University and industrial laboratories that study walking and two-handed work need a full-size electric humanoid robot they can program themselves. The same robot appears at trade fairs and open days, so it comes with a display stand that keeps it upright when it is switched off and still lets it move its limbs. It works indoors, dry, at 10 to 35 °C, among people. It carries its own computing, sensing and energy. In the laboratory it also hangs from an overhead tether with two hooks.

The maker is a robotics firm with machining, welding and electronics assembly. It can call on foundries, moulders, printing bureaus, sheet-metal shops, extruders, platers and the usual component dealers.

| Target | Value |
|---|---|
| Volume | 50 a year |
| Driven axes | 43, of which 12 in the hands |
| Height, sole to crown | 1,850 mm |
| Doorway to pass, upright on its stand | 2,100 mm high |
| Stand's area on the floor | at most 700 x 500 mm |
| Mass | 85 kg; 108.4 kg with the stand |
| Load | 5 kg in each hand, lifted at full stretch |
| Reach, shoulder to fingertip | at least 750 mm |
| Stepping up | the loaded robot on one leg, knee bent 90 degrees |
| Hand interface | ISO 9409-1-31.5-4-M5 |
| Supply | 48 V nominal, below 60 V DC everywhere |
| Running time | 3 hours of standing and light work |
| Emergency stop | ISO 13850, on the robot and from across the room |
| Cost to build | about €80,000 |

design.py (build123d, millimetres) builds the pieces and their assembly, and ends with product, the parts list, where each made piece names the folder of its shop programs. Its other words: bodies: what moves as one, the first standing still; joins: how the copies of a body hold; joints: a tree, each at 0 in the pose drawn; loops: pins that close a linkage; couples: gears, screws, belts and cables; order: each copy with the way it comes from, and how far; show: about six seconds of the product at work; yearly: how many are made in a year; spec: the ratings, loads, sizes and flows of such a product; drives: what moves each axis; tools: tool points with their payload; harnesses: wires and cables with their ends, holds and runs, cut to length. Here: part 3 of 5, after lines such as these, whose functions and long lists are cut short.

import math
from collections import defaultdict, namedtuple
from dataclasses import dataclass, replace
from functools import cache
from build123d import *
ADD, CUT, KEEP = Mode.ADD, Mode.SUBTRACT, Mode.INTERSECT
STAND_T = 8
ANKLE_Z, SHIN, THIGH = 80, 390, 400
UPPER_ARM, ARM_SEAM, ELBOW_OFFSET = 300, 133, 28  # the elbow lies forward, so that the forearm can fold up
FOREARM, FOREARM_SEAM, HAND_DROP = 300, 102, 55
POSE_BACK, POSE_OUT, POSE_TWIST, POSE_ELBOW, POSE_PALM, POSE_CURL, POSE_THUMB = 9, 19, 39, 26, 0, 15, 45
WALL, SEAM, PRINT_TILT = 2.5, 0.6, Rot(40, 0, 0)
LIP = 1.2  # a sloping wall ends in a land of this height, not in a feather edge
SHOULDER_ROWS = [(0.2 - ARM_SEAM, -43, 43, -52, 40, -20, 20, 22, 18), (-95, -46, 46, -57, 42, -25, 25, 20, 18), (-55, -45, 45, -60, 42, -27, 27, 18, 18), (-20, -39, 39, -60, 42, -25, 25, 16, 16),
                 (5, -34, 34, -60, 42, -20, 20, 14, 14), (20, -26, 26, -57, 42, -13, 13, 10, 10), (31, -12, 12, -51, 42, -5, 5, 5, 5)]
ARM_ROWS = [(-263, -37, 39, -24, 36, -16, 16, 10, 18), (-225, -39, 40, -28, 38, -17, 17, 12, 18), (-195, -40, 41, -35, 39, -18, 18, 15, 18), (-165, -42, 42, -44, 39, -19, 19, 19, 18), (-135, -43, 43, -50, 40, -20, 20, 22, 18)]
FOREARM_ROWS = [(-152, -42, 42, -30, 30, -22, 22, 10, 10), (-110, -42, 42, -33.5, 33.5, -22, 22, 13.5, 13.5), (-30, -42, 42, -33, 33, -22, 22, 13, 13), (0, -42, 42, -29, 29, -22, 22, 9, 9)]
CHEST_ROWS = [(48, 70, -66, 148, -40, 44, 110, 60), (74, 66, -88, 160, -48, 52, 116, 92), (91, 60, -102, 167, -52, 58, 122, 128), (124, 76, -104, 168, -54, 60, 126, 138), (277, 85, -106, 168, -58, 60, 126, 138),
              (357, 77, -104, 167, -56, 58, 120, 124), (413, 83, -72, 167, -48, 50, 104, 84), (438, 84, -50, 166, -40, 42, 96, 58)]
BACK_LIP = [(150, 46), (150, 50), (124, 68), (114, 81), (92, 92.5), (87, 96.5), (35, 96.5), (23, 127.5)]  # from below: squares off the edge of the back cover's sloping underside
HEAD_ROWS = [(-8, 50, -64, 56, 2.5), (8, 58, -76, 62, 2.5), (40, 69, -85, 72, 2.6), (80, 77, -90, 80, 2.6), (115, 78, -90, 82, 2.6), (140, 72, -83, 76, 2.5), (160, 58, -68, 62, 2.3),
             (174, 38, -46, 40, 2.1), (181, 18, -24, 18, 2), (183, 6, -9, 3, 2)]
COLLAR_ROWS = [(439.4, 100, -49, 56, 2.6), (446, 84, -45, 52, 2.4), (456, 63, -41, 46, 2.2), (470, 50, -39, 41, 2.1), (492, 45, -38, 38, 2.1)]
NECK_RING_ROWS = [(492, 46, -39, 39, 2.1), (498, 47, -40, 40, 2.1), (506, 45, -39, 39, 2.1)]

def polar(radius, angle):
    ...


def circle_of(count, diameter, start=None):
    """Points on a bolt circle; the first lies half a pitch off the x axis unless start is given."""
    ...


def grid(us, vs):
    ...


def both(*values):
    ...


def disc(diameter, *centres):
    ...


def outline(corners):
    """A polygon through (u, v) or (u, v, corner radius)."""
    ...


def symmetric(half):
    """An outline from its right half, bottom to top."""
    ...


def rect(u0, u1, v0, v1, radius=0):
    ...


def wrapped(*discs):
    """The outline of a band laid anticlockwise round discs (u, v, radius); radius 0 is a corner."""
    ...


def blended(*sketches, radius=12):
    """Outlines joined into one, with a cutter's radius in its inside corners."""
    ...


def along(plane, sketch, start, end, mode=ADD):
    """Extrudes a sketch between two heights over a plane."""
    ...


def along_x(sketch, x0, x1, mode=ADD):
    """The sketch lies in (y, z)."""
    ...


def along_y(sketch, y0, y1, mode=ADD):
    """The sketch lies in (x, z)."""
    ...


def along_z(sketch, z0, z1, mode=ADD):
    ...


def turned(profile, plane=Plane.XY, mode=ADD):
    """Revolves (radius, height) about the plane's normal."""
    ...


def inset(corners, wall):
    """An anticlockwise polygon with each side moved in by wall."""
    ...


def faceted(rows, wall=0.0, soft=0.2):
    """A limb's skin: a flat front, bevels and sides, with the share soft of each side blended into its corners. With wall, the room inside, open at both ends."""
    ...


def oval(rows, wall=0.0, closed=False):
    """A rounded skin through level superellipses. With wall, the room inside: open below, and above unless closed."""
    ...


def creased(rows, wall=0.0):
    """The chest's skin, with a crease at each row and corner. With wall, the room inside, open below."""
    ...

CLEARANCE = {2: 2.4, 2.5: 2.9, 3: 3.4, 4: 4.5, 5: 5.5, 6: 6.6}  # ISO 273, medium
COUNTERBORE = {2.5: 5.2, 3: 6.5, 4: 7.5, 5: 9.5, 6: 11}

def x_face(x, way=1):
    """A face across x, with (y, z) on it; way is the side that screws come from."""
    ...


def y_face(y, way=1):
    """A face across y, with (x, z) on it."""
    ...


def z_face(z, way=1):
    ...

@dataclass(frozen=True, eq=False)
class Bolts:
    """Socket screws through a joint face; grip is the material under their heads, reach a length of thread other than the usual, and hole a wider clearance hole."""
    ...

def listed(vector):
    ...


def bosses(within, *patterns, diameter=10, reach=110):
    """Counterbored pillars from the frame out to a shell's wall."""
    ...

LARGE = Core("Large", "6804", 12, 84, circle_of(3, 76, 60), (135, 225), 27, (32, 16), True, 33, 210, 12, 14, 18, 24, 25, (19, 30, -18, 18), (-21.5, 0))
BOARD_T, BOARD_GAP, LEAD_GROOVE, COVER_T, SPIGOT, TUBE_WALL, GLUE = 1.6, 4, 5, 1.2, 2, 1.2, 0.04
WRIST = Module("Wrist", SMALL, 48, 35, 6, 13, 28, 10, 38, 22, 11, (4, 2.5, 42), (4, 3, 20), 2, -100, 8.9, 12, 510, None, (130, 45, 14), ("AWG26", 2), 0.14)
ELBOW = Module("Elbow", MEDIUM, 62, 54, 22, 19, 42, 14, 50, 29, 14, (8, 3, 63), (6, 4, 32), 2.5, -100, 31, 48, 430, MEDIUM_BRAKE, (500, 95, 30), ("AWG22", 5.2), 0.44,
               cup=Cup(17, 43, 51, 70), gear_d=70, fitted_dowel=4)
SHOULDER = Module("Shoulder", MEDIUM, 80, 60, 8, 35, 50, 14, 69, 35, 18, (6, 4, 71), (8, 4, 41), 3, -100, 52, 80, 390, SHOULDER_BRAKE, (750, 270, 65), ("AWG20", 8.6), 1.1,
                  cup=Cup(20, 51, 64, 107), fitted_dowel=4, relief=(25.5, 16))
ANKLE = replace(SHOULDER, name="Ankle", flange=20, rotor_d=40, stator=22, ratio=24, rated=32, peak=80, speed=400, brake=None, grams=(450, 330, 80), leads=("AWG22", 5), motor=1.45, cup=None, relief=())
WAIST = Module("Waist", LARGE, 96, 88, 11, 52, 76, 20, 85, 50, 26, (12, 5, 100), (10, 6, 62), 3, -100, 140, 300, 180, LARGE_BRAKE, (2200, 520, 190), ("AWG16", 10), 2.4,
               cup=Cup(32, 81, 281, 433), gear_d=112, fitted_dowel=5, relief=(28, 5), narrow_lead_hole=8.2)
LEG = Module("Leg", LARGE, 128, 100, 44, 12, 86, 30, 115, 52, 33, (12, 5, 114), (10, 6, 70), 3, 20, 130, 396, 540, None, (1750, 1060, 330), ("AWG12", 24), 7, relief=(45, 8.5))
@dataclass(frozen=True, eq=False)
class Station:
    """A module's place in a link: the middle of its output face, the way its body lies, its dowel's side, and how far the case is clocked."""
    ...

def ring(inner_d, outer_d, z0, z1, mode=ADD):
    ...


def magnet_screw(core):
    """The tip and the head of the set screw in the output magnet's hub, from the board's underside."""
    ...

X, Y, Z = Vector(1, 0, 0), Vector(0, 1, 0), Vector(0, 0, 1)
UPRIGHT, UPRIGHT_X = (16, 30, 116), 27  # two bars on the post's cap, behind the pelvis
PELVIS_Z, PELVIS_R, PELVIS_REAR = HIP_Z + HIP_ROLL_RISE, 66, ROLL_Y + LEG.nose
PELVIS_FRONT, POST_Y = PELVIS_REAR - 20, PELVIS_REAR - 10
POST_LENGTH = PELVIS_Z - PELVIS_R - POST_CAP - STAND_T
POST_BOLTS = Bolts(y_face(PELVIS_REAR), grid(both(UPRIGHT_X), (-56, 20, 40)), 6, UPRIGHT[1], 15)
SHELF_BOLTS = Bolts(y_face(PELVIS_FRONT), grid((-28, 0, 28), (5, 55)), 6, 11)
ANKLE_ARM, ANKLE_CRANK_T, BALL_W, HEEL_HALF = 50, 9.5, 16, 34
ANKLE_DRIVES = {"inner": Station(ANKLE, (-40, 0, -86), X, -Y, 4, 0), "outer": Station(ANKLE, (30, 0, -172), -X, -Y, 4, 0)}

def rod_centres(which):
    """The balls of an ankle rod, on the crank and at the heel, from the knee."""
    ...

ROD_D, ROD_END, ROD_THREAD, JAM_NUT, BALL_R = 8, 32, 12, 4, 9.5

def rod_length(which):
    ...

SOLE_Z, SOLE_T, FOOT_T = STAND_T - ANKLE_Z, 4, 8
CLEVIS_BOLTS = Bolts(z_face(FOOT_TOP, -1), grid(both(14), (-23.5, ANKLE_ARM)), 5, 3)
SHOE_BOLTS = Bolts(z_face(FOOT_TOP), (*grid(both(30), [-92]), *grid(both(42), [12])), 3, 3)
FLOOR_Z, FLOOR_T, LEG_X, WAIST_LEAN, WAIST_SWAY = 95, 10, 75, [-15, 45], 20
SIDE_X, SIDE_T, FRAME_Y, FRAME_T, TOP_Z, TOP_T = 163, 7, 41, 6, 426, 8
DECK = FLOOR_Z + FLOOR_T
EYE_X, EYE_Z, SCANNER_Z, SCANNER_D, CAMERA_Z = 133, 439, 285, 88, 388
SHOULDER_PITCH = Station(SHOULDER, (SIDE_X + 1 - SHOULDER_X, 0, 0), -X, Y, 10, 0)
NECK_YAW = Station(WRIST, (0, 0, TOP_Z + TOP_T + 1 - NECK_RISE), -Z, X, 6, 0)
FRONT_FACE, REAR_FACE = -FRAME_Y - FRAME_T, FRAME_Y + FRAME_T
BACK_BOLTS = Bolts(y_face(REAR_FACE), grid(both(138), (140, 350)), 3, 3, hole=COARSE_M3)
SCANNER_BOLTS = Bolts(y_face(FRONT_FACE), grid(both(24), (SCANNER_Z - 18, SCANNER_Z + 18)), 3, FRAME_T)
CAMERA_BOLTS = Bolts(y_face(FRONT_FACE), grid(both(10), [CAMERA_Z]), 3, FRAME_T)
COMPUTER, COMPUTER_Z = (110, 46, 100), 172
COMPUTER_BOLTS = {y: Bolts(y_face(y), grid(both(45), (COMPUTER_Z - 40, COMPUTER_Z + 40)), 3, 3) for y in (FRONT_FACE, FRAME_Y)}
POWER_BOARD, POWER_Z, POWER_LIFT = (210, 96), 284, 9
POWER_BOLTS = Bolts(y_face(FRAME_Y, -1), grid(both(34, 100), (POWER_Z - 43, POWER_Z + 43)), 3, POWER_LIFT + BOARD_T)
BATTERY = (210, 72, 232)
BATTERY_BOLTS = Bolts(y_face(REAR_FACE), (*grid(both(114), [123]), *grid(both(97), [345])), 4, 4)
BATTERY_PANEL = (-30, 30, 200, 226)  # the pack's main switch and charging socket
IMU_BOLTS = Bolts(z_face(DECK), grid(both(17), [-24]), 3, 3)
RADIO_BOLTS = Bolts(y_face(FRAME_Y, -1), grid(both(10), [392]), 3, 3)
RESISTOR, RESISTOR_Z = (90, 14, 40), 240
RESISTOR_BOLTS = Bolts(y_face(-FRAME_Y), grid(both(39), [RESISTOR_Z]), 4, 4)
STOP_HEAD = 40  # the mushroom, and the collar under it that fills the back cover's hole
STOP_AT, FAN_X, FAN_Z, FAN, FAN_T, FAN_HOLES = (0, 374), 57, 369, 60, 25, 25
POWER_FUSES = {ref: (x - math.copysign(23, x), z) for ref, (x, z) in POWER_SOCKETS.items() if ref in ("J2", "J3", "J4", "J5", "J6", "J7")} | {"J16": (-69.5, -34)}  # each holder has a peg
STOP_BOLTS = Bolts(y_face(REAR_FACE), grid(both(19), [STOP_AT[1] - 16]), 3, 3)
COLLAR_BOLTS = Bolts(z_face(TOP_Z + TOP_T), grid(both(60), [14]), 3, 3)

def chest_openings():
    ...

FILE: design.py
def make_back_cover():
    """Covers the battery. Ducts lead all of the fans' air outside, so that fresh air comes in under the chest and rises past the computers"""
    with BuildPart() as cover:
        add(creased(CHEST_ROWS))
        add(creased(CHEST_ROWS, WALL), mode=CUT)
        along_y(rect(-200, 200, 60, 450), SEAM / 2, 150, KEEP)
        chest_openings()
        along_y(disc(STOP_HEAD + 3, STOP_AT), 60, 150, CUT)  # the cover comes off over the mushroom
        along(Plane.XZ.rotated((-WAIST_LEAN[0], 0, 0)), disc(2 * WAIST.ring_r + 4), -60, -160, CUT)  # clears the roll module when the chest leans back
        along_z(symmetric(BACK_LIP), 0, FLOOR_Z + 2, CUT)
        along_y(rect(*BATTERY_PANEL, 6), 60, 150, CUT)
        with BuildPart() as ducts:
            with BuildSketch(Plane.XZ.offset(3 - REAR_FACE - FAN_T)):
                with Locations(*grid(both(FAN_X), [FAN_Z])):
                    RectangleRounded(FAN + 3.4, FAN + 3.4, 5.5)
                    RectangleRounded(FAN + 1, FAN + 1, 4.3, mode=CUT)
            extrude(amount=-80)
            add(creased(CHEST_ROWS, WALL / 2), mode=KEEP)
        add(ducts.part)
        with BuildSketch(Plane.XZ.offset(-60)):
            with Locations(*grid(both(FAN_X), range(FAN_Z - 24, FAN_Z + 25, 8))):
                SlotOverall(FAN - 4, 5.5)
        extrude(amount=-90, mode=CUT)
        bosses(creased(CHEST_ROWS, WALL / 2), BACK_BOLTS)
    return cover.part


def make_scanner():
    with BuildPart() as scanner:
        along_y(rect(-33, 33, SCANNER_Z - 33, SCANNER_Z + 33, 6), FRONT_FACE, -92)
        with BuildSketch(Plane.XY.offset(SCANNER_Z)):
            with BuildLine():
                Polyline((0, -136), (0, -92), (SCANNER_D / 2, -92), (SCANNER_D / 2, -107))
                TangentArc((0, -136), (SCANNER_D / 2, -107), tangent=(1, 0))
            make_face()
        revolve(axis=Axis((0, 0, SCANNER_Z), Y))
        SCANNER_BOLTS.tap()
    return scanner.part


def make_collar_camera():
    with BuildPart() as camera:
        along_y(rect(-15, 15, CAMERA_Z - 13, CAMERA_Z + 13, 3), FRONT_FACE, -68)
        along_y(disc(14, (0, CAMERA_Z)), -68, -85)
        CAMERA_BOLTS.tap()
    return camera.part


def make_computer():
    """A box with its own fan among the fins; its back is y = 0."""
    width, depth, height = COMPUTER
    with BuildPart() as box:
        along_y(rect(-width / 2, width / 2, COMPUTER_Z - height / 2, COMPUTER_Z + height / 2, 6), 0, -depth)
        with BuildSketch(Plane.XZ.offset(depth)):
            with Locations(*grid(range(-42, 43, 12), [COMPUTER_Z])):
                Rectangle(7, height)
        extrude(amount=-8, mode=CUT)
        along_y(disc(62, (0, COMPUTER_Z)), 8 - depth, -depth, CUT)
        along_y(disc(28, (0, COMPUTER_Z)), 8 - depth, 1 - depth)
        replace(COMPUTER_BOLTS[FRAME_Y], face=y_face(0)).tap()
    return box.part


def make_battery():
    """It stands on the floor, and comes out backward once the back cover and the screws in its four lugs are off."""
    (width, depth, height), z = BATTERY, sum(BATTERY_PANEL[2:]) / 2
    with BuildPart() as pack:
        along_z(rect(-width / 2, width / 2, REAR_FACE, REAR_FACE + depth, 4), DECK, DECK + height)
        for u, v in BATTERY_BOLTS.points:
            along_y(wrapped((u, v, 7), (math.copysign(97, u), min(v, 325), 7)), REAR_FACE, REAR_FACE + BATTERY_BOLTS.grip)
        along_y(rect(*BATTERY_PANEL, 6), REAR_FACE + depth, 135)
        along_y(disc(16, (-14, z)), 135, 137)
        along_y(rect(6, 22, z - 4, z + 4, 2), 127, 135, CUT)
        BATTERY_BOLTS.drill()
    return pack.part


def make_inertial_unit():
    with BuildPart() as unit:
        along_z(rect(-22, 22, -37, -11, 3), DECK, DECK + IMU_BOLTS.grip)
        along_z(rect(-12, 12, -37, -11, 2), DECK, DECK + 14)
        IMU_BOLTS.drill()
    return unit.part


def make_radio_stop():
    with BuildPart() as receiver:
        along_y(rect(-15, 15, 342, 397, 3), FRAME_Y, FRAME_Y - RADIO_BOLTS.grip)
        along_y(rect(-15, 15, 342, 386, 3), FRAME_Y, FRAME_Y - 14)
        RADIO_BOLTS.drill()
    return receiver.part


def make_stop_button():
    """Its mushroom stands clear of the back cover all round, for a blow with the palm."""
    (x, z), r = STOP_AT, STOP_HEAD / 2
    with BuildPart() as button:
        along_y(rect(-24, 24, z - 21, z + 2, 3), REAR_FACE, REAR_FACE + STOP_BOLTS.grip)
        along_y(rect(-15, 15, z - 15, z + 15, 2), REAR_FACE, 94)
        turned([(0, 94), (r, 94), (r, 112, 1), (11, 112), (11, 131), (r, 131), (r, 139, 4), (8, 142), (0, 142)], Plane((x, 0, z), z_dir=Y))
        STOP_BOLTS.drill()
    return button.part


def make_braking_resistor():
    """The front plate is its heat sink."""
    width, depth, height = RESISTOR
    with BuildPart() as resistor:
        for half, top in ((width / 2, RESISTOR_BOLTS.grip), (width / 2 - 12, depth)):
            along_y(rect(-half, half, RESISTOR_Z - height / 2, RESISTOR_Z + height / 2, 2), -FRAME_Y, top - FRAME_Y)
        RESISTOR_BOLTS.drill()
    return resistor.part


def make_fan():
    with BuildPart() as fan:
        along_z(rect(-FAN / 2, FAN / 2, -FAN / 2, FAN / 2, 4), 0, FAN_T)
        ring(26, FAN - 3, 2, FAN_T, CUT)
        along_z(disc(14, *circle_of(8, 41.5)), 0, 2, CUT)
        along_z(disc(CLEARANCE[4], *grid(both(FAN_HOLES), both(FAN_HOLES))), 0, FAN_T, CUT)
    return fan.part


def make_power_board():
    with BuildPart() as board:
        along_z(rect(-POWER_BOARD[0] / 2, POWER_BOARD[0] / 2, -POWER_BOARD[1] / 2, POWER_BOARD[1] / 2), 0, BOARD_T)
        along_z(disc(3.2, *[(x, z - POWER_Z) for x, z in POWER_BOLTS.points]), 0, BOARD_T, CUT)
        along_z(disc(2.4, *POWER_FUSES.values()), 0, BOARD_T, CUT)
    return board.part


def make_spacer():
    with BuildPart() as spacer:
        ring(3.2, 6, 0, POWER_LIFT)
    return spacer.part


# ---------------------------------------------------------------- Neck and head (origin on the neck pitch axis)
NECK_PITCH = Station(WRIST, (25, 0, 0), -X, Z, 3, 0)
HEAD_SHELF, HEAD_HALF, SLOT_Z = (103, 112), 31, 125
DEPTH_CAMERA_BOLTS = Bolts(z_face(HEAD_SHELF[1], -1), grid(both(18), [-57]), 3, HEAD_SHELF[1] - HEAD_SHELF[0])
SKULL_BOLTS = Bolts(x_face(HEAD_HALF), grid((20, 38), [sum(HEAD_SHELF) / 2]), 3, 3)
FACE_BOLTS = [Bolts(x_face(s * HEAD_HALF, s), ((-6, sum(HEAD_SHELF) / 2),), 3, 3) for s in (1, -1)]
EAR = (34, 29, sum(HEAD_SHELF) / 2)  # diameter, y, z
JAW_RIM = 1.5
FACE_EDGE = [(-110, 5), (-52, 7), (-22, 40), (6, 100), (30, 195), (-110, 195)]  # from the side
VISOR_EDGE = [(-43, 17), (43, 17), (63, 108), (-63, 108)]  # from the front


def make_collar():
    with BuildPart() as collar:
        add(oval(COLLAR_ROWS))
        add(oval([(z, half - 3 * (z < 460), *rest) for z, half, *rest in COLLAR_ROWS], WALL), mode=CUT)
        extrude(collar.faces().filter_by(GeomType.PLANE).sort_by(Axis.Z)[0], amount=LIP, dir=-Z)
        bosses(oval(COLLAR_ROWS, WALL / 2), COLLAR_BOLTS, reach=40)
        COLLAR_BOLTS.cylinders(10, 0, 6, ADD)
        COLLAR_BOLTS.drill(40)
    return collar.part


def make_neck_ring():
    """One half."""
    with BuildPart() as half:
        add(oval(NECK_RING_ROWS))
        add(oval(NECK_RING_ROWS, 3), mode=CUT)
        along_z(rect(0.15, 60, -60, 60), 480, 520, KEEP)
    return half.part


def make_neck_bracket():
    z0, x1, half = NECK_YAW.at[2], NECK_PITCH.at[0] - 1, WRIST.hub_r
    with BuildPart() as bracket:
        along_z(wrapped((0, 0, half), (x1, -half, 0), (x1, half, 0)), z0, z0 + NECK_YAW.out_grip)
        along_x(blended(rect(-half, half, z0, 0), disc(2 * WRIST.ring_r), radius=20), x1 + 1 - WRIST.nose, x1)
        NECK_YAW.cut_hub()
        NECK_PITCH.cut_mount()
    return bracket.part


def make_head_frame():
    with BuildPart() as frame:
        along_x(wrapped((0, 0, WRIST.hub_r), (15, HEAD_SHELF[0], 0), (-15, HEAD_SHELF[0], 0)), NECK_PITCH.at[0], HEAD_HALF)
        along_x(outline([(-15, 70), (15, 70), (45, HEAD_SHELF[0]), (-66, HEAD_SHELF[0])]), NECK_PITCH.at[0], HEAD_HALF)
        fillet([e for e in frame.edges().filter_by(Axis.X) if abs(e.center().Z - 70) < 0.01], 20)
        along_z(rect(-HEAD_HALF, HEAD_HALF, -66, 45), *HEAD_SHELF)
        NECK_PITCH.cut_hub(HEAD_HALF - NECK_PITCH.at[0])
        DEPTH_CAMERA_BOLTS.drill()
        for bolts in (*FACE_BOLTS, SKULL_BOLTS, replace(SKULL_BOLTS, face=x_face(-HEAD_HALF, -1))):
            bolts.tap()
    return frame.part


def make_depth_camera():
    with BuildPart() as camera:
        along_y(wrapped((-32.5, SLOT_Z - 0.5, 12.5), (32.5, SLOT_Z - 0.5, 12.5)), -70, -45)
        along_y(disc(9, *grid((-32, -12, 12, 32), [SLOT_Z])), -70, -73)
        DEPTH_CAMERA_BOLTS.tap()
    return camera.part


@cache
def head_skin(wall):
    return oval(HEAD_ROWS, wall, True)


def visor_outline(grow):
    return outline([(p.X, p.Y, 14 + grow) for p in inset(VISOR_EDGE, -grow)])


def face_outline(grow):
    return outline([(p.X, p.Y, 30 * (0 < k < 4)) for k, p in enumerate(inset(FACE_EDGE, -grow))])


def make_face_shell():
    with BuildPart() as shell:
        add(head_skin(0))
        add(head_skin(3.5), mode=CUT)
        along_x(face_outline(0), -90, 90, KEEP)
        with BuildPart(mode=CUT):  # the visor's rebate
            along_y(visor_outline(0.3), -110, -20)
            add(head_skin(1.6), mode=CUT)
        along_y(visor_outline(-5), -110, -20, CUT)
        with BuildPart():  # the bezel of the camera's slot
            add(head_skin(-1.2))
            along_y(wrapped((-38, SLOT_Z, 10.5), (38, SLOT_Z, 10.5)), -110, -40, KEEP)
            add(head_skin(2), mode=CUT)
        along_y(wrapped((-38, SLOT_Z, 8), (38, SLOT_Z, 8)), -110, -40, CUT)
        bosses(head_skin(2), *FACE_BOLTS, diameter=8.8, reach=60)
    return shell.part


def make_visor():
    with BuildPart() as visor:
        add(head_skin(-0.5))
        add(head_skin(1.5), mode=CUT)
        along_y(visor_outline(0), -110, -20, KEEP)
    return visor.part


@cache
def make_skull_half():
    with BuildPart() as half:
        add(head_skin(0))
        add(head_skin(WALL), mode=CUT)
        along_x(face_outline(SEAM), -90, 90, CUT)
        along_z(rect(SEAM / 2, 90, -110, 110), -20, 200, KEEP)
        along_x(outline([(20, -9), (70, -9), (70, 0)]), -90, 90, CUT)  # the nape passes over the collar
        add(oval([(HEAD_ROWS[0][0] + rise, *HEAD_ROWS[0][1:]) for rise in (-1, 3)], JAW_RIM), mode=CUT)  # a blunt rim round the neck
        with BuildPart():  # the ear
            add(head_skin(-2))
            along_x(disc(EAR[0], EAR[1:]), 40, 90, KEEP)
            add(head_skin(WALL / 2), mode=CUT)
        bosses(head_skin(WALL / 2), SKULL_BOLTS, reach=60)
    return half.part


# ---------------------------------------------------------------- Arm (left, hanging along -z; origin at the shoulder centre)
SHOULDER_ROLL = Station(SHOULDER, (0, -38, 0), Y, X, 4, 90)
ARM_TWIST = Station(ELBOW, (0, 0, -148), Z, X, 10, 90)  # its nose reaches down past the shells' seam
ELBOW_BEND = Station(ELBOW, (40, 0, 0), -X, Y, 4, 60)  # from the elbow
FOREARM_TWIST = Station(WRIST, (0, 0, 0), Z, X, 10, 90)  # from the forearm's top
ARM_RIB_Y, ARM_PLATE_Y, ARM_REAR_Y, BEAM_X, BEAM_Y, LINK_T = -50, -46, 33.5, (18, 34), (-11, 17), 9
ARM_CRADLE, LINK_CRADLE = ELBOW.gear_r + 0.5, WRIST.gear_r + 0.5  # inside radii of the sloping walls that carry the twist modules' shelves
CRADLE_WALL, ARM_CHANNEL = 4, ((0, 0, 10), (0, -52, 7))
SHOULDER_SHELL_BOLTS = {-1: (Bolts(y_face(ARM_RIB_Y, -1), grid(both(19), [-22]), 3, 3), Bolts(y_face(ARM_PLATE_Y, -1), ((0, -118),), 3, 3)),
                        1: (Bolts(y_face(ARM_REAR_Y), grid(both(18), [4 - ARM_SEAM]), 3, 3),)}
ARM_SHELL_BOLTS = {way: Bolts(y_face(BEAM_Y[way > 0], way), grid([24], (-165, -222)), 3, 3) for way in (1, -1)}


def make_shoulder_bracket():
    """A cradle round the roll module braces its ring against the hub, on both sides of the hub's screws."""
    x0, y0, half = SHOULDER_PITCH.at[0], SHOULDER_ROLL.at[1] + 1, SHOULDER.hub_r
    x1, face, top = x0 + SHOULDER_PITCH.out_grip, y0 + SHOULDER.nose - 1, -13
    with BuildPart() as bracket:
        along_y(blended(wrapped((0, 0, SHOULDER.gear_r + CRADLE_WALL), (x1 + 3.5, half, 0), (x1 + 3.5, -half, 0)), rect(x1, 0, -half, half)), y0, top)
        for room in (disc(2 * SHOULDER.gear_r + 1), rect(10, 50, -50, 50), rect(x1, 0, -18.5, 18.5, 6.5)):
            along_y(room, face, top, CUT)
        along_x(wrapped((0, 0, half), (y0, half, 0), (y0, -half, 0)), x0, x1)
        SHOULDER_PITCH.cut_hub()
        SHOULDER_ROLL.cut_mount()
    return bracket.part


def make_upper_arm_bracket():
    """A plate with a channel for the loom. The shelf is the floor of a cradle, whose walls lead the arm's moment into the plate"""
    z0, face, y1, half = 1 - ARM_SEAM, ARM_TWIST.at[2] + ELBOW.nose, SHOULDER_ROLL.at[1], 21
    with BuildPart() as bracket:
        along_z(wrapped((0, 0, ARM_CRADLE + CRADLE_WALL), (-half, y1 - 2, 0), (half, y1 - 2, 0)), z0, 0)
        along_x(outline([(y1 - 1, z0), (ARM_REAR_Y, z0), (ARM_REAR_Y, face + 3), (y1, -82, 20), (y1, -60), (y1 - 1, -60)]), -50, 50, KEEP)
        along_x(rect(ARM_PLATE_Y, y1, z0, 0), -50, 50, CUT)
        along_z(disc(2 * ARM_CRADLE), face, 0, CUT)
        for side in (1, -1):  # the walls' tips end flush with the plate's edges
            along_y(rect(side * half, side * 50, -86, 0, 6.5), y1, 0, CUT)
        along_y(blended(wrapped((0, 0, SHOULDER.hub_r), (-half, -70, 0), (half, -70, 0)), rect(-half, half, z0, 0), radius=60), ARM_RIB_Y, y1)
        along_x(outline([(-60, z0), (ARM_PLATE_Y, z0), (ARM_PLATE_Y, -108, 20), (ARM_RIB_Y, -92), (-60, -92)]), -50, 50, CUT)
        along_y(wrapped(*ARM_CHANNEL), ARM_RIB_Y, ARM_PLATE_Y, CUT)
        along_y(disc(12, ARM_CHANNEL[1][:2]), ARM_PLATE_Y, y1, CUT)  # cable way
        SHOULDER_ROLL.cut_hub(y1 - ARM_RIB_Y)
        ARM_TWIST.cut_mount(face - z0)
        for bolts in (*SHOULDER_SHELL_BOLTS[-1], *SHOULDER_SHELL_BOLTS[1]):
            bolts.tap()
    return bracket.part


@cache
def make_shoulder_shell(way):
    """The front half (way -1) rises over the roll module's hub."""
    with BuildPart() as shell:
        add(faceted(SHOULDER_ROWS, 0, 0.35))
        with BuildPart(mode=CUT):
            add(faceted(SHOULDER_ROWS, WALL, 0.35))
            along_z(disc(100), SHOULDER_ROWS[-1][0] - WALL, 40, CUT)
        along_x(outline([(-38.5, 40), (-38.5, -46, 8), (60, -46), (60, 40)]), -60, 60, CUT)
        along_y(rect(-60, 60, -140, 40), way * SEAM / 2, way * 70, KEEP)
        bosses(faceted(SHOULDER_ROWS, WALL / 2, 0.35), *SHOULDER_SHELL_BOLTS[way], diameter=9, reach=20)
    return shell.part


@cache
def make_elbow_bracket():
    (x0, x1), (y0, y1), centre, top = BEAM_X, BEAM_Y, (-ELBOW_OFFSET, -UPPER_ARM), ARM_TWIST.at[2]
    with BuildPart() as bracket:
        along_z(wrapped((0, 0, ELBOW.hub_r - 1), (x0, -y1 - 3, 0), (x0, y1 + 3, 0)), top - ARM_TWIST.out_grip, top)
        along_x(blended(wrapped((*centre, ELBOW.ring_r), (y1, -286, 0)), rect(y0, y1, -286, top), radius=7), x0, x1)
        along_x(wrapped((3, -244, 8), (3, -172, 8)), x0, x1 - 4, CUT)
        ARM_TWIST.cut_hub()
        replace(ELBOW_BEND, at=(ELBOW_BEND.at[0], *centre)).cut_mount(x1 - x0)
        for bolts in ARM_SHELL_BOLTS.values():
            bolts.tap()
    return bracket.part


@cache
def make_arm_shell(way):
    with BuildPart() as shell:
        add(faceted(ARM_ROWS, 0, 0.35))
        add(faceted(ARM_ROWS, WALL, 0.35), mode=CUT)
        along_y(rect(-60, 60, -280, -120), way * SEAM / 2, way * 70, KEEP)
        bosses(faceted(ARM_ROWS, WALL / 2, 0.35), ARM_SHELL_BOLTS[way], diameter=9, reach=45)
    return shell.part


@cache
def make_elbow_link():
    """From the elbow's output to a cradle round the forearm twist module; its origin is the elbow."""
    x0, z0, y0, y1 = ELBOW_BEND.at[0], 1 - FOREARM_SEAM, ELBOW_OFFSET - 17, ELBOW_OFFSET + 17
    face = WRIST.nose - FOREARM_SEAM
    with BuildPart() as link:
        along_z(blended(wrapped((0, ELBOW_OFFSET, LINK_CRADLE + CRADLE_WALL - 1), (x0 - 2, y0, 0), (x0 - 2, y1, 0)), rect(0, x0, y0, y1)), z0, 0)
        along_y(outline([(-40, z0), (x0 + 1, z0), (x0 + 1, -60), (x0, -60), (x0, z0 + 28, 11), (-10, face, 14), (-40, face)]), -10, 70, KEEP)
        along_z(disc(2 * LINK_CRADLE, (0, ELBOW_OFFSET)), face, 0, CUT)
        along_x(blended(wrapped((0, 0, ELBOW.hub_r), (y0, z0 + 37, 0), (y1, z0 + 37, 0)), rect(y0, y1, z0, z0 + 37), radius=20), x0, x0 + LINK_T)
        along_x(disc(12, (15, -41)), x0, x0 + LINK_T, CUT)  # cable way
        ELBOW_BEND.cut_hub(LINK_T)
        replace(FOREARM_TWIST, at=(0, ELBOW_OFFSET, -FOREARM_SEAM)).cut_mount()
    return link.part


# ---------------------------------------------------------------- Forearm (origin at its top) and wrist; the palm faces -y, and the thumb is at +x
WRIST_Z, CHEEK = FOREARM_SEAM - FOREARM, (38, 42)
CHAIN_PITCH, CHAIN_BUSH, CHAIN_H, CHAIN_GAP, CHAIN_W, CHAIN_LINKS = 6.35, 3.3, 5.8, 3.2, 7.6, 58  # ISO 606 04C
SPROCKET_X, SPROCKET_W, TOOTH_W, TEETH = 29.5, 5.6, 2.8, 16
PITCH_R, CHAIN_SPAN = CHAIN_PITCH / 2 / math.sin(math.pi / TEETH), (CHAIN_LINKS - TEETH) // 2
TAKE_UP = 1  # the forearm's plates slide so far on their screws to tension the chain
WRIST_BEND = Station(WRIST, (SPROCKET_X, 0, WRIST_Z + CHAIN_SPAN * CHAIN_PITCH), -X, Y, 3, 0)  # drives the wrist by a chain
WRIST_TILT = Station(WRIST, (0, -25, 0), Y, X, 3, 90)  # from the wrist centre
BAR_Z = (-124, -112)
CHEEK_BOLTS = {s: Bolts(x_face(s * CHEEK[0], s), (*grid(both(12), [-5.5]), *grid(both(7), [sum(BAR_Z) / 2])), 3, 2) for s in (1, -1)}
FOREARM_COVER_BOLTS = {s: Bolts(y_face(s * 19, s), grid(both(12), [sum(BAR_Z) / 2]), 3, 11) for s in (1, -1)}
SPROCKET_BOLTS = Bolts(x_face(SPROCKET_X), circle_of(4, WRIST.out[2]), 3, WRIST_BEND.out_grip)
HAND_BOLTS = Bolts(z_face(-HAND_DROP), circle_of(4, 31.5), 5, 6)  # the hand's own threads
HAND_SCREWS = {side: replace(HAND_BOLTS, points=tuple((side * u, v) for u, v in HAND_BOLTS.points[:3])) for side in (1, -1)}  # three of them are used; the right bracket is turned over
FLANGE_T, FLANGE_PIN = 8, HAND_BOLTS.points[3]
FLANGE_BOLTS = replace(HAND_BOLTS, face=z_face(-HAND_DROP, -1), points=circle_of(4, 31.5, 0))  # with the 20 H7 pilot and the 5 H7 pin hole, ISO 9409-1-31.5-4-M5
WRIST_PIN = [(3.5, -4.4), (4.7, -4.4), (5.015, -3.8), (5.015, 0), (6.5, 0), (6.5, 1.7), (5, 1.7), (5, 6.6), (4.7, 6.9), (3.5, 6.9)]  # its collar is shut in behind the bush, with 0.2 of end play on each side


def make_forearm_frame():
    x1, z = SPROCKET_X - 1, WRIST_BEND.at[2]
    with BuildPart() as frame:
        along_z(rect(-CHEEK[0], CHEEK[0], -19, 19), -FOREARM_TWIST.out_grip, 0)
        along_x(blended(rect(-19, 19, BAR_Z[1], 0), disc(2 * WRIST.ring_r, (0, z)), radius=20), x1 - 5, x1)
        along_z(rect(-CHEEK[0], x1, -19, 19), *BAR_Z)
        along_z(rect(x1, CHEEK[0], -12, 12), *BAR_Z)  # the chain runs on both sides
        along_z(disc(26), *BAR_Z, CUT)
        FOREARM_TWIST.cut_hub()
        WRIST_BEND.cut_mount()
        for bolts in (*CHEEK_BOLTS.values(), *FOREARM_COVER_BOLTS.values()):
            bolts.tap()
    return frame.part

def make_forearm_plate():
    with BuildPart() as plate:
        along_x(wrapped((19, 0, 0), (-19, 0, 0), (-19, -155, 0), (0, WRIST_Z, 15), (19, -155, 0)), *CHEEK)
        along_x(wrapped((0, -176, 6), (0, -161, 6)), *CHEEK, CUT)
        along_x(disc(12, (0, WRIST_Z)), *CHEEK, CUT)
        for y, z in CHEEK_BOLTS[1].points:
            for width, x0 in ((CLEARANCE[3], CHEEK[0]), (COUNTERBORE[3], CHEEK[0] + CHEEK_BOLTS[1].grip)):
                along_x(wrapped((y, z, width / 2), (y, z + TAKE_UP, width / 2)), x0, CHEEK[1], CUT)
    return plate.part


def make_forearm_cover():
    with BuildPart() as cover:
        add(faceted(FOREARM_ROWS, 0, 0.1))
        add(faceted(FOREARM_ROWS, 2, 0.1), mode=CUT)
        along_y(rect(-50, 50, -170, 0), -19.4, -50, KEEP)
        with BuildPart(mode=CUT):  # a seam halfway down, and a sunk panel round the screws
            along_z(rect(-50, 50, -50, 0), -72, -70.5)
            along_y(rect(-19, 19, -144, -80, 4), -50, 0)
            add(faceted(FOREARM_ROWS, 0.7, 0.1), mode=CUT)
        bosses(faceted(FOREARM_ROWS, 1, 0.1), FOREARM_COVER_BOLTS[-1], reach=25)
    return cover.part


def make_wrist_sprocket():
    """In its module's frame."""
    with BuildPart() as sprocket:
        along_z(disc(26.2), -SPROCKET_W, 0)
        with BuildSketch(Plane.XY.offset(-SPROCKET_W)):
            Circle(PITCH_R + 1.5)
            with PolarLocations(PITCH_R, TEETH):
                add(wrapped((0, 0, CHAIN_BUSH / 2 + 0.05), (3, 0, 3.2)), mode=CUT)
        extrude(amount=TOOTH_W)
        Station(WRIST, (0, 0, 0), Z, X, WRIST_BEND.out_grip).cut_hub(SPROCKET_W)
    return sprocket.part


def make_wrist_chain():
    middle, top = SPROCKET_X + SPROCKET_W - TOOTH_W / 2, WRIST_BEND.at[2]
    wraps = [(y, z + (top if z > 0 else WRIST_Z)) for y, z in circle_of(TEETH, 2 * PITCH_R, 0) if abs(z) > 1]
    spans = grid(both(PITCH_R), [WRIST_Z + k * CHAIN_PITCH for k in range(CHAIN_SPAN + 1)])
    with BuildPart() as chain:
        for r, mode in ((PITCH_R + CHAIN_H / 2, ADD), (PITCH_R - CHAIN_H / 2, CUT)):
            along_x(wrapped((0, WRIST_Z, r), (0, top, r)), middle - CHAIN_W / 2, middle + CHAIN_W / 2, mode)
        along_x(rect(-30, 30, -FOREARM, 0), middle - CHAIN_GAP / 2, middle + CHAIN_GAP / 2, CUT)
        along_x(disc(CHAIN_BUSH, *wraps, *spans), middle - CHAIN_GAP / 2, middle + CHAIN_GAP / 2)
    return chain.part


def make_wrist_cross():
    """The idle side's pin stands on a boss, round which the loom winds and unwinds inside the forearm's plate."""
    y0, x0 = WRIST_TILT.at[1] + 1, -SPROCKET_X - SPROCKET_W
    with BuildPart() as cross:
        along_y(wrapped((SPROCKET_X, -15, 0), (SPROCKET_X, 15, 0), (0, 0, WRIST.ring_r), (-SPROCKET_X, 15, 0), (-SPROCKET_X, -15, 0), (0, 0, WRIST.ring_r)), y0, y0 + WRIST.nose - 1)
        for side, radius in ((1, 14), (-1, 8.5)):
            along_x(wrapped((0, 0, radius), (y0, radius, 0), (y0, -radius, 0)), side * (SPROCKET_X - 5), side * SPROCKET_X)
        along_x(disc(15), x0, -SPROCKET_X)
        along_x(disc(10), x0, 5 - SPROCKET_X, CUT)
        WRIST_TILT.cut_mount()
        SPROCKET_BOLTS.tap(5)
    return cross.part


def make_wrist_bush():
    with BuildPart() as bush:
        ring(10.06, 12.03, CHEEK[0] - 1, CHEEK[1])
        ring(10.06, 18, CHEEK[0] - 1, CHEEK[0])
    return bush.part


def make_hand_bracket():
    y1 = WRIST_TILT.at[1]
    with BuildPart() as bracket:
        along_y(wrapped((0, 0, WRIST.hub_r), (-WRIST.hub_r, -HAND_DROP, 0), (WRIST.hub_r, -HAND_DROP, 0)), y1 - 6, y1)
        along_z(blended(disc(44), rect(-WRIST.hub_r, WRIST.hub_r, y1, 0)), -HAND_DROP, FLANGE_T - HAND_DROP)
        along_z(disc(20), -HAND_DROP, FLANGE_T - HAND_DROP, CUT)
        along_z(disc(5, FLANGE_PIN), -HAND_DROP, FLANGE_T - HAND_DROP, CUT)
        WRIST_TILT.cut_hub(6)
        HAND_SCREWS[1].drill(FLANGE_T)  # sunk heads clear the forearm's plates at full tilt
        FLANGE_BOLTS.tap(FLANGE_T)
    return bracket.part


# ---------------------------------------------------------------- Hand, a bought unit (origin at the wrist centre); each finger hangs along -z from its knuckle
KNUCKLES = [Pos(x, 0, z) for x, z in ((30, -172), (10, -176), (-10, -173), (-30, -166))]
THUMB_AT, THUMB_KNUCKLE = (24, -24, -104), Pos(15, 0, -8) * Rot(0, 0, -90) * Rot(45, 0, 0)
PHALANX, FINGERTIP, LINK_ARM = 44, 44, 4.5
PALM_PIN = polar(LINK_ARM, -45)  # the crossed link, which curls the tip with the finger
TIP_PIN = polar(LINK_ARM, 225)
CURL = Rot(-POSE_CURL, 0, 0)
TIP_PLACE = CURL * Pos(0, 0, -PHALANX) * CURL
LINK_END = tuple((TIP_PLACE * Pos(0, *TIP_PIN)).position)[1:]


def knuckle(pin, way):
    """A slotted tongue with the joint's pin and the link's pin; its root lies toward way."""
    with BuildPart() as tongue:
        along_x(wrapped((0, 0, 7), (0, way * 12, 6)), -3, 3)
        along_x(disc(3), -7.5, 7.5)
        along_x(disc(16), -1.2, 1.2, CUT)
        along_x(disc(1.8, pin), -2, 2)
    return tongue.part


@cache
def make_palm():
    x, y, z = THUMB_AT
    with BuildPart() as palm:
        add(oval([(-166, 41, -11, 12, 4), (-140, 43, -15, 17, 3.6), (-105, 39, -17, 20, 3), (-82, 27, -18, 20, 2.4), (-70, 20, -19, 19, 2)]))
        turned([(0, -72), (22, -72), (22, -HAND_DROP), (9.98, -HAND_DROP), (9.98, 2.5 - HAND_DROP), (9.5, 3 - HAND_DROP), (0, 3 - HAND_DROP)])
        for place in KNUCKLES:
            along_z(rect(place.position.X - 10.5 - 5 * (place.position.X < -20), place.position.X + 10.5 + 5 * (place.position.X > 20), -20, 20), -180, place.position.Z + 10.5, CUT)
        for place in KNUCKLES:
            add(place * knuckle(PALM_PIN, 1))
        along_z(disc(21, (x, y)), z - 8.2, z + 8.2, CUT)
        along_z(wrapped((x, y, 6), (x - 8, -6, 9)), z + 8.2, z + 15)
        along_z(disc(4, (x, y)), z - 8, z + 9)
        HAND_BOLTS.tap()
    return palm.part


def make_thumb_base():
    with BuildPart() as base:
        along_z(disc(17), -8, 8)
        add(THUMB_KNUCKLE * knuckle(PALM_PIN, 1))
        with BuildPart(mode=Mode.PRIVATE) as sweep_room:
            for way in (1, -1):
                along_x(disc(19), way * 3, way * 10)
                along_x(disc(3), way * 3, way * 7.5, CUT)
        add(THUMB_KNUCKLE * sweep_room.part, mode=CUT)
        along_z(disc(4.06), -9, 9, CUT)
    return base.part


def make_phalanx():
    with BuildPart() as phalanx:
        along_x(wrapped((0, 0, 8.5), (0, -PHALANX, 8)), -8, 8)
        fillet(phalanx.faces().filter_by(Axis.X).edges(), 2.5)
        for z0, z1 in ((-9, 10), (-PHALANX - 10, 9 - PHALANX)):
            along_x(rect(-10, 10, z0, z1), -3.1, 3.1, CUT)
        along_x(rect(-6.8, 6.8, -PHALANX, 0), -1.3, 1.3, CUT)
        along_x(disc(3.06, (0, 0), (0, -PHALANX)), -8, 8, CUT)
    return phalanx.part


def make_fingertip():
    with BuildPart() as tip:
        along_x(wrapped((0, -17.5, 7.5), (-3, 6 - FINGERTIP, 6)), -7.5, 7.5)
        fillet(tip.faces().filter_by(Axis.X).edges(), 4)
        add(knuckle(TIP_PIN, -1))
    return tip.part


def make_finger_link():
    with BuildPart() as link:
        along_x(wrapped((*PALM_PIN, 1.8), (*LINK_END, 1.8)), -1.1, 1.1)
        along_x(disc(1.86, PALM_PIN, LINK_END), -2, 2, CUT)
    return link.part


# ---------------------------------------------------------------- Cable fittings
MOUNT_H, SADDLE_H, SADDLE_REACH, GUIDE_TIE = 3.6, 1.5, 11, 4
BUNDLE = {"leg": 9.2, "waist": 7.4, "ankle": 5.4, "medium": 4.4, "small": 3.2, "fan": 2.2, "coax": 1.13}


def make_grommet(bore):
    """Lines the edge of a hub where a cable leaves it; z = 0 is the hub's face."""
    r, length = bore / 2, 3.5
    with BuildPart() as grommet:
        turned([(r - 1.2, -length, 0.5), (r - 0.1, -length), (r - 0.1, 0), (r + 1.2, 0), (r + 1.2, 1), (r - 1.2, 1, 0.9)])
    return grommet.part


def make_cable_guide(core):
    """Sits in the eye of a module's cover. The loom is tied to its post on the axis, so that plug and bend stay at rest and only the straight run twists, clear of the tube's rim."""
    r, post = core.bore / 2, BUNDLE[core.name.lower()] / 2 + 0.2
    with BuildPart() as guide:
        turned([(r - 0.3, -0.2, 0.5), (r + 1.4, -0.2), (r + 1.4, -1), (r + 2.4, -1), (r + 2.4, 0), (r + 4.5, 0), (r + 4.5, 1.6), (r - 0.3, 1.6, 1)])
        along_y(outline([(r + 1, 1), (r + 3.5, 1), (r + 3.5, GUIDE_TIE + 2.4), (post, GUIDE_TIE + 2.4, 0.8), (post, GUIDE_TIE - 1.6, 0.8)]), -2, 2)
        along_y(rect(post + 1.4, post + 2.8, GUIDE_TIE - 1.4, GUIDE_TIE + 1.4), -2, 2, CUT)
    return guide.part


def make_tube_liner(m):
    """A PTFE sleeve that keeps the loom off the steel of a module's cable tube; its own spring holds it in the bore."""
    with BuildPart() as liner:
        ring(m.core.bore - 0.6, m.core.bore + 0.04, 0, m.z_end - 1)
    return liner.part


def make_tie_mount():
    """The cable lies along x, on the bridge."""
    with BuildPart() as mount:
        along_z(rect(-5, 5, -5, 5, 1), 0, 1)
        along_y(rect(-3.5, 3.5, 1, MOUNT_H), -2, 2)
        along_y(rect(-2, 2, 1, 2.5), -2, 2, CUT)
    return mount.part


def make_cable_saddle():
    """Bonded to a large module's side, level with its board. The bus lies along x, and its plug slides out over the shelf; the thigh's cheek passes over the thin foot."""
    with BuildPart() as saddle:
        along_y(outline([(-1, -15), (1.5, -15), (1.5, -9), (SADDLE_REACH + 4, -3.5), (SADDLE_REACH + 4, SADDLE_H, 2), (-1, SADDLE_H)]), -5, 5)
        along_z(disc(LEG.d, (-LEG.d / 2, 0)), -15, SADDLE_H, CUT)
        along_y(rect(SADDLE_REACH - 2, SADDLE_REACH + 2, -2, -0.5), -5, 5, CUT)
    return saddle.part


# ---------------------------------------------------------------- Putting it together
PLACES, BODIES = defaultdict(list), defaultdict(list)
JOINS, JOINTS, COUPLES, LOOPS, DRIVES, TOOLS, HARNESSES = [], [], [], [], [], [], []
UNITS = {}
Fitted = namedtuple("Fitted", "module link encoder board stator brake housing cover output")  # a module's type, its frame and its wired copies


class Link:
    """A rigid body and its frame, given as on the left side; side -1 mirrors everything that is put on it."""

    def __init__(self, name, frame, side=0, body=None):
        self.side, self.frame = side, frame
        self.prefix = {1: "left ", -1: "right ", 0: ""}[side]
        self.body = body or self.prefix + name

    def moved(self, local):
        return Link("", self.frame * local, self.side, self.body)

    def next(self, name, local=Location()):
        return Link(name, self.frame * local, self.side)

    def point(self, *p):
        v = (self.frame * Pos(Vector(*p))).position
        return Vector(v.X * (self.side or 1), v.Y, v.Z)

    def way(self, *v):
        return (self.point(*v) - self.point(0, 0, 0)).normalized()

    def place(self, local=Location(), across="y"):
        """On the right side, a piece is turned over about the plane that it is symmetric to."""
        here = self.moved(local)
        flip = lambda axis: -1 if self.side < 0 and across == axis else 1
        return Plane(here.point(0, 0, 0), here.way(X) * flip("x"), here.way(Z) * flip("z")).location

    def put(self, piece, local=Location(), across="y"):
        PLACES[piece].append(self.place(local, across))
        BODIES[self.body].append(f"{piece}-{len(PLACES[piece])}")
        return BODIES[self.body][-1]

    def handed(self, piece, local=Location()):
        return self.put((self.prefix + piece).capitalize(), local)

    def step(self, copies, way, travel=150):
        return {"put": [copies] if isinstance(copies, str) else copies, "from": listed(self.way(way)), "travel": travel}

    def fit(self, name, steps, way, travel=150):
        """Builds a group on the bench, and puts it in."""
        return [{"group": self.prefix + name, "steps": steps}, self.step("@" + self.prefix + name, way, travel)]

    def screws(self, bolts):
        # Every screw, shoulder screw and nut goes in with medium threadlocker, for which no join is listed
        copies = [self.put(f"Screw M{bolts.size}x{bolts.length}", p.offset(bolts.grip).location) for p in bolts.planes]
        return self.step(copies, bolts.planes[0].z_dir, bolts.length + 60)

    def dowels(self, dowels, base):
        """Driven into the blind holes of the base on which they locate a piece."""
        copies = [self.put(f"Dowel {dowels.size}x{2 * dowels.grip}", p.location) for p in dowels.planes]
        join("press", base, *copies)
        return self.step(copies, dowels.planes[0].z_dir, 40)


def first(*copies):
    return {"put": list(copies)}


def join(how, base, *copies):
    JOINS.extend([copy, base, how] for copy in copies)


def aimed(at, way):
    return Plane(at, z_dir=way).location


def hinge(name, on, moves, at, axis, span=None, kind="hinge"):
    """at and axis are in the moving link's frame; the same value moves both sides alike."""
    JOINTS.append({"name": moves.prefix + name, "type": kind, "on": on.body, "moves": moves.body, "at": listed(moves.point(at)), "axis": listed(moves.way(axis) * (moves.side or 1))})
    if span:
        JOINTS[-1]["range"] = span
    return JOINTS[-1]["name"]


def module(name, station, carrier, driven, joint, drives=None, **rating):
    """Builds a joint module, and bolts it into its carrier. Both links are in the station's coordinates; a lower peak is the driver's current limit."""
    m, core, name = station.module, station.module.core, carrier.prefix + name
    clocked = carrier.moved(station.plane.location * Rot(0, 0, station.clock))
    fixed = Link("", clocked.place(), body=carrier.body)
    output, spinning = Link("", driven.place(station.plane.location), body=driven.body), Link(name + " rotor", fixed.frame)
    up = lambda z: Pos(0, 0, z)
    case, flange, gear = fixed.put(f"{m.name} reducer case"), output.put(f"{m.name} reducer output"), spinning.put(f"{m.name} reducer input")
    twin = m.like or m
    shift = up(m.z_motor - twin.z_motor)
    seal, housing, shaft = fixed.put(f"Lip seal {m.out_d}"), fixed.put(f"{twin.name} housing", shift), spinning.put(f"{twin.name} shaft", shift)
    rotor, stator = spinning.put(f"{twin.name} rotor", up(m.z_stator)), fixed.put(f"{twin.name} stator", up(m.z_stator))
    front, rear = ([spinning.put(f"Bearing {core.bearing} inner", up(z)), fixed.put(f"Bearing {core.bearing} outer", up(z))] for z in (m.z_gear + 1, m.z_wall))
    hub = Link("", fixed.frame * up(m.z_board), body=driven.body)
    fast, slow = spinning.put(f"{core.name} motor encoder ring", up(m.z_gap)), hub.put(f"{core.name} output encoder ring")
    board, cover = fixed.put(f"{core.name} driver", up(m.z_board)), fixed.put(f"Module cover {m.d}", up(m.z_board))
    join("press", shaft, front[0], rear[0])
    join("press", case, seal)
    join("glue", shaft, rotor, fast)  # retaining compound, as in all of a module's glued seats
    join("glue", housing, stator, rear[1])
    if m is LEG:  # its rotor comes shut in between the stator's discs
        motor = [fixed.step([stator, rotor], -Z), fixed.step(shaft, -Z)]
    else:
        motor = [fixed.step(stator, -Z), *fixed.fit(name + " rotor", [first(shaft), fixed.step(rotor, -Z)], -Z)]
    steps = [first(housing), fixed.step(rear, -Z), *motor, fixed.step(front, -Z), fixed.step([case, flange, gear], -Z), fixed.step(seal, -Z)]
    if m.brake:
        brake = [fixed.put(f"{m.brake.name} brake", up(m.z_back)), spinning.put(f"{m.brake.name} brake disc", up(m.z_back))]
        join("glue", housing, brake[0])
        join("glue", shaft, brake[1])
        steps.append(fixed.step(brake, Z))
    UNITS[name] = Fitted(m, clocked, fast, board, stator, m.brake and brake[0], housing, cover, (output, flange))
    lid = [fixed.step(cover, Z)]
    if core.bridge:
        join("glue", cover, pad := fixed.put("Gap pad" if core is LARGE else "Medium gap pad", up(m.z_board)))
        lid = fixed.fit(name + " cover", [first(cover), fixed.step(pad, -Z)], Z)
    steps += [fixed.step(fast, Z), fixed.step(board, Z), fixed.screws(m.board_bolts), fixed.step(slow, Z),
              hub.step(hub.put("Set screw", aimed(magnet_screw(core)[1], X)), X, 5), *lid, fixed.screws(m.ties)]
    axis = next(j["axis"] for j in JOINTS if j["name"] == joint)
    JOINTS.append({"name": spinning.body, "type": "hinge", "on": fixed.body, "moves": spinning.body, "at": listed(fixed.point(0, 0, m.z_wall)), "axis": axis})
    COUPLES.append({"follows": spinning.body, "drive": joint, "ratio": m.ratio, "between": [gear, flange], "unit": True})
    DRIVES.append({"joint": drives or joint, "by": [stator, rotor], "rated": m.rated, "peak": m.peak, "speed": m.speed, "brake": bool(m.brake), **rating})
    return [*fixed.fit(name + " module", steps, Z), carrier.screws(station.case_bolts)]


def bearing(name, inner, outer, local):
    return [inner.put(f"Bearing {name} inner", local), outer.put(f"Bearing {name} outer", local)]


def stand():
    floor = Link("pelvis", Location())
    pelvis = floor.moved(Pos(0, 0, PELVIS_Z))
    plate, post, cap = floor.put("Stand plate"), floor.put("Post", Pos(0, POST_Y, STAND_T)), floor.put("Post cap", Pos(0, POST_Y, STAND_T + POST_LENGTH))
    uprights = [floor.put("Post upright", Pos(x, PELVIS_REAR + UPRIGHT[1] / 2, PELVIS_Z - PELVIS_R)) for x in both(UPRIGHT_X)]
    join("weld", post, plate, cap)  # MIG fillets
    join("weld", cap, *uprights)
    return [first(plate), floor.step(post, Z), floor.step(cap, Z), floor.step(uprights, Z),
            *floor.fit("pelvis", [first(pelvis.put("Pelvis")), floor.step(pelvis.put("Waist shelf"), -Y), pelvis.screws(SHELF_BOLTS)], Z), pelvis.screws(POST_BOLTS)]


def lower_leg(shin):
    """Shin, ankle and foot, as they are built on the bench."""
    ankle = shin.moved(Pos(0, 0, -SHIN))
    cross, foot = ankle.next("ankle cross"), ankle.next("foot")
    axes = [hinge("ankle pitch", shin, cross, (0, 0, 0), X, [-35, 35]), hinge("ankle roll", cross, foot, (0, 0, 0), Y, [-20, 20])]
    frame, clevis, plate, sole = shin.handed("shin"), foot.put("Ankle clevis", across="x"), foot.put("Foot plate", across="x"), foot.put("Sole", Pos(0, 0, SOLE_Z), "x")
    join("glue", plate, sole)

    def bushes(link, holder, axis, opening):
        for way in (axis, -axis):
            join("press", holder, bush := link.put("Ankle bush", aimed((0, 0, 0), way)))
            yield {"put": [bush], "path": [listed(link.way(-way) * 15), listed(link.way(opening) * 60)]}

    def pins(axis):
        return [cross.step(cross.put("Shoulder screw", aimed((0, 0, 0), way)), way, 40) for way in (axis, -axis)]

    def stud(link, holder, ball, out):
        join("press", holder, pin := link.put("Rod end stud", aimed(ball - out * BALL_W / 2, out)))
        return {"put": [pin], "path": [listed(link.way(-out) * 36), listed(link.way(Z) * 60)]}

    heel_studs = [stud(foot, clevis, Y * ANKLE_ARM + out * (HEEL_HALF + BALL_W / 2), out) for out in (X, -X)]
    shod = foot.fit("shoe", [first(plate), foot.step(foot.put("Shoe", across="x"), Z), foot.screws(SHOE_BOLTS)], -Z)
    foot_steps = [first(clevis), *heel_studs, *bushes(foot, clevis, Y, Z), foot.step(cross.put("Ankle cross"), Z), *pins(Y), *shod, foot.screws(CLEVIS_BOLTS), foot.step(sole, -Z)]
    steps = [first(frame), *bushes(ankle, frame, X, -Z), *foot.fit("foot", foot_steps, -Z), *pins(X)]
    for k, (which, station) in enumerate(ANKLE_DRIVES.items()):
        crank, rod = shin.next(f"{which} ankle crank"), shin.next(f"{which} ankle rod")
        (top, heel), out = rod_centres(which), -station.body_way
        down = (heel - top).normalized()
        turning = hinge(f"{which} ankle crank", shin, crank, station.at, X)
        hinge(f"{which} ankle rod", crank, rod, top, down, {"tilt": [-45, 45], "lean": [-45, 45], "turn": [-10, 10]}, "ball")
        LOOPS.append({"between": [rod.body, foot.body], "type": "ball", "at": listed(rod.point(heel)), "axis": listed(X)})
        lever = 2 * (1, (HEEL_HALF + BALL_W / 2) / ANKLE_ARM)[k]  # the pair's torque on one axis alone; together, the shares of pitch and roll add up to one
        steps += module(f"{which} ankle", station, shin, crank, turning, axes[k], rated=round(lever * ANKLE.rated), peak=round(lever * ANKLE.peak), **{"with": axes[1 - k]})
        web = crank.put("Ankle crank", station.plane.location)
        steps += [*crank.fit(f"{which} crank", [first(web), stud(crank, web, top, out)], out), crank.screws(station.out_bolts)]
        across = Y.cross(down)
        eyes = [[rod.put("Rod end", Plane(p, across, way).location), link.put("Rod end ball", Pos(p))] for p, way, link in ((top, down, crank), (heel, -down, foot.moved(Pos(0, 0, SHIN))))]
        bar = rod.put(f"{which} ankle rod".capitalize(), aimed((top + heel) / 2 - down * rod_length(which) / 2, down))
        nuts = [rod.step(rod.put("Jam nut", Plane(p + way * ROD_END, Y, way).location), -way) for p, way in ((top, down), (heel, -down))]
        steps += rod.fit(f"{which} ankle rod", [first(bar), *nuts, rod.step(eyes[0], -down), rod.step(eyes[1], down)], out)
        steps.append(rod.step([crank.put("Stud nut", aimed(top + out * BALL_W / 2, out)), foot.put("Stud nut", aimed(heel + Z * SHIN + out * BALL_W / 2, out))], out))
    return frame, steps
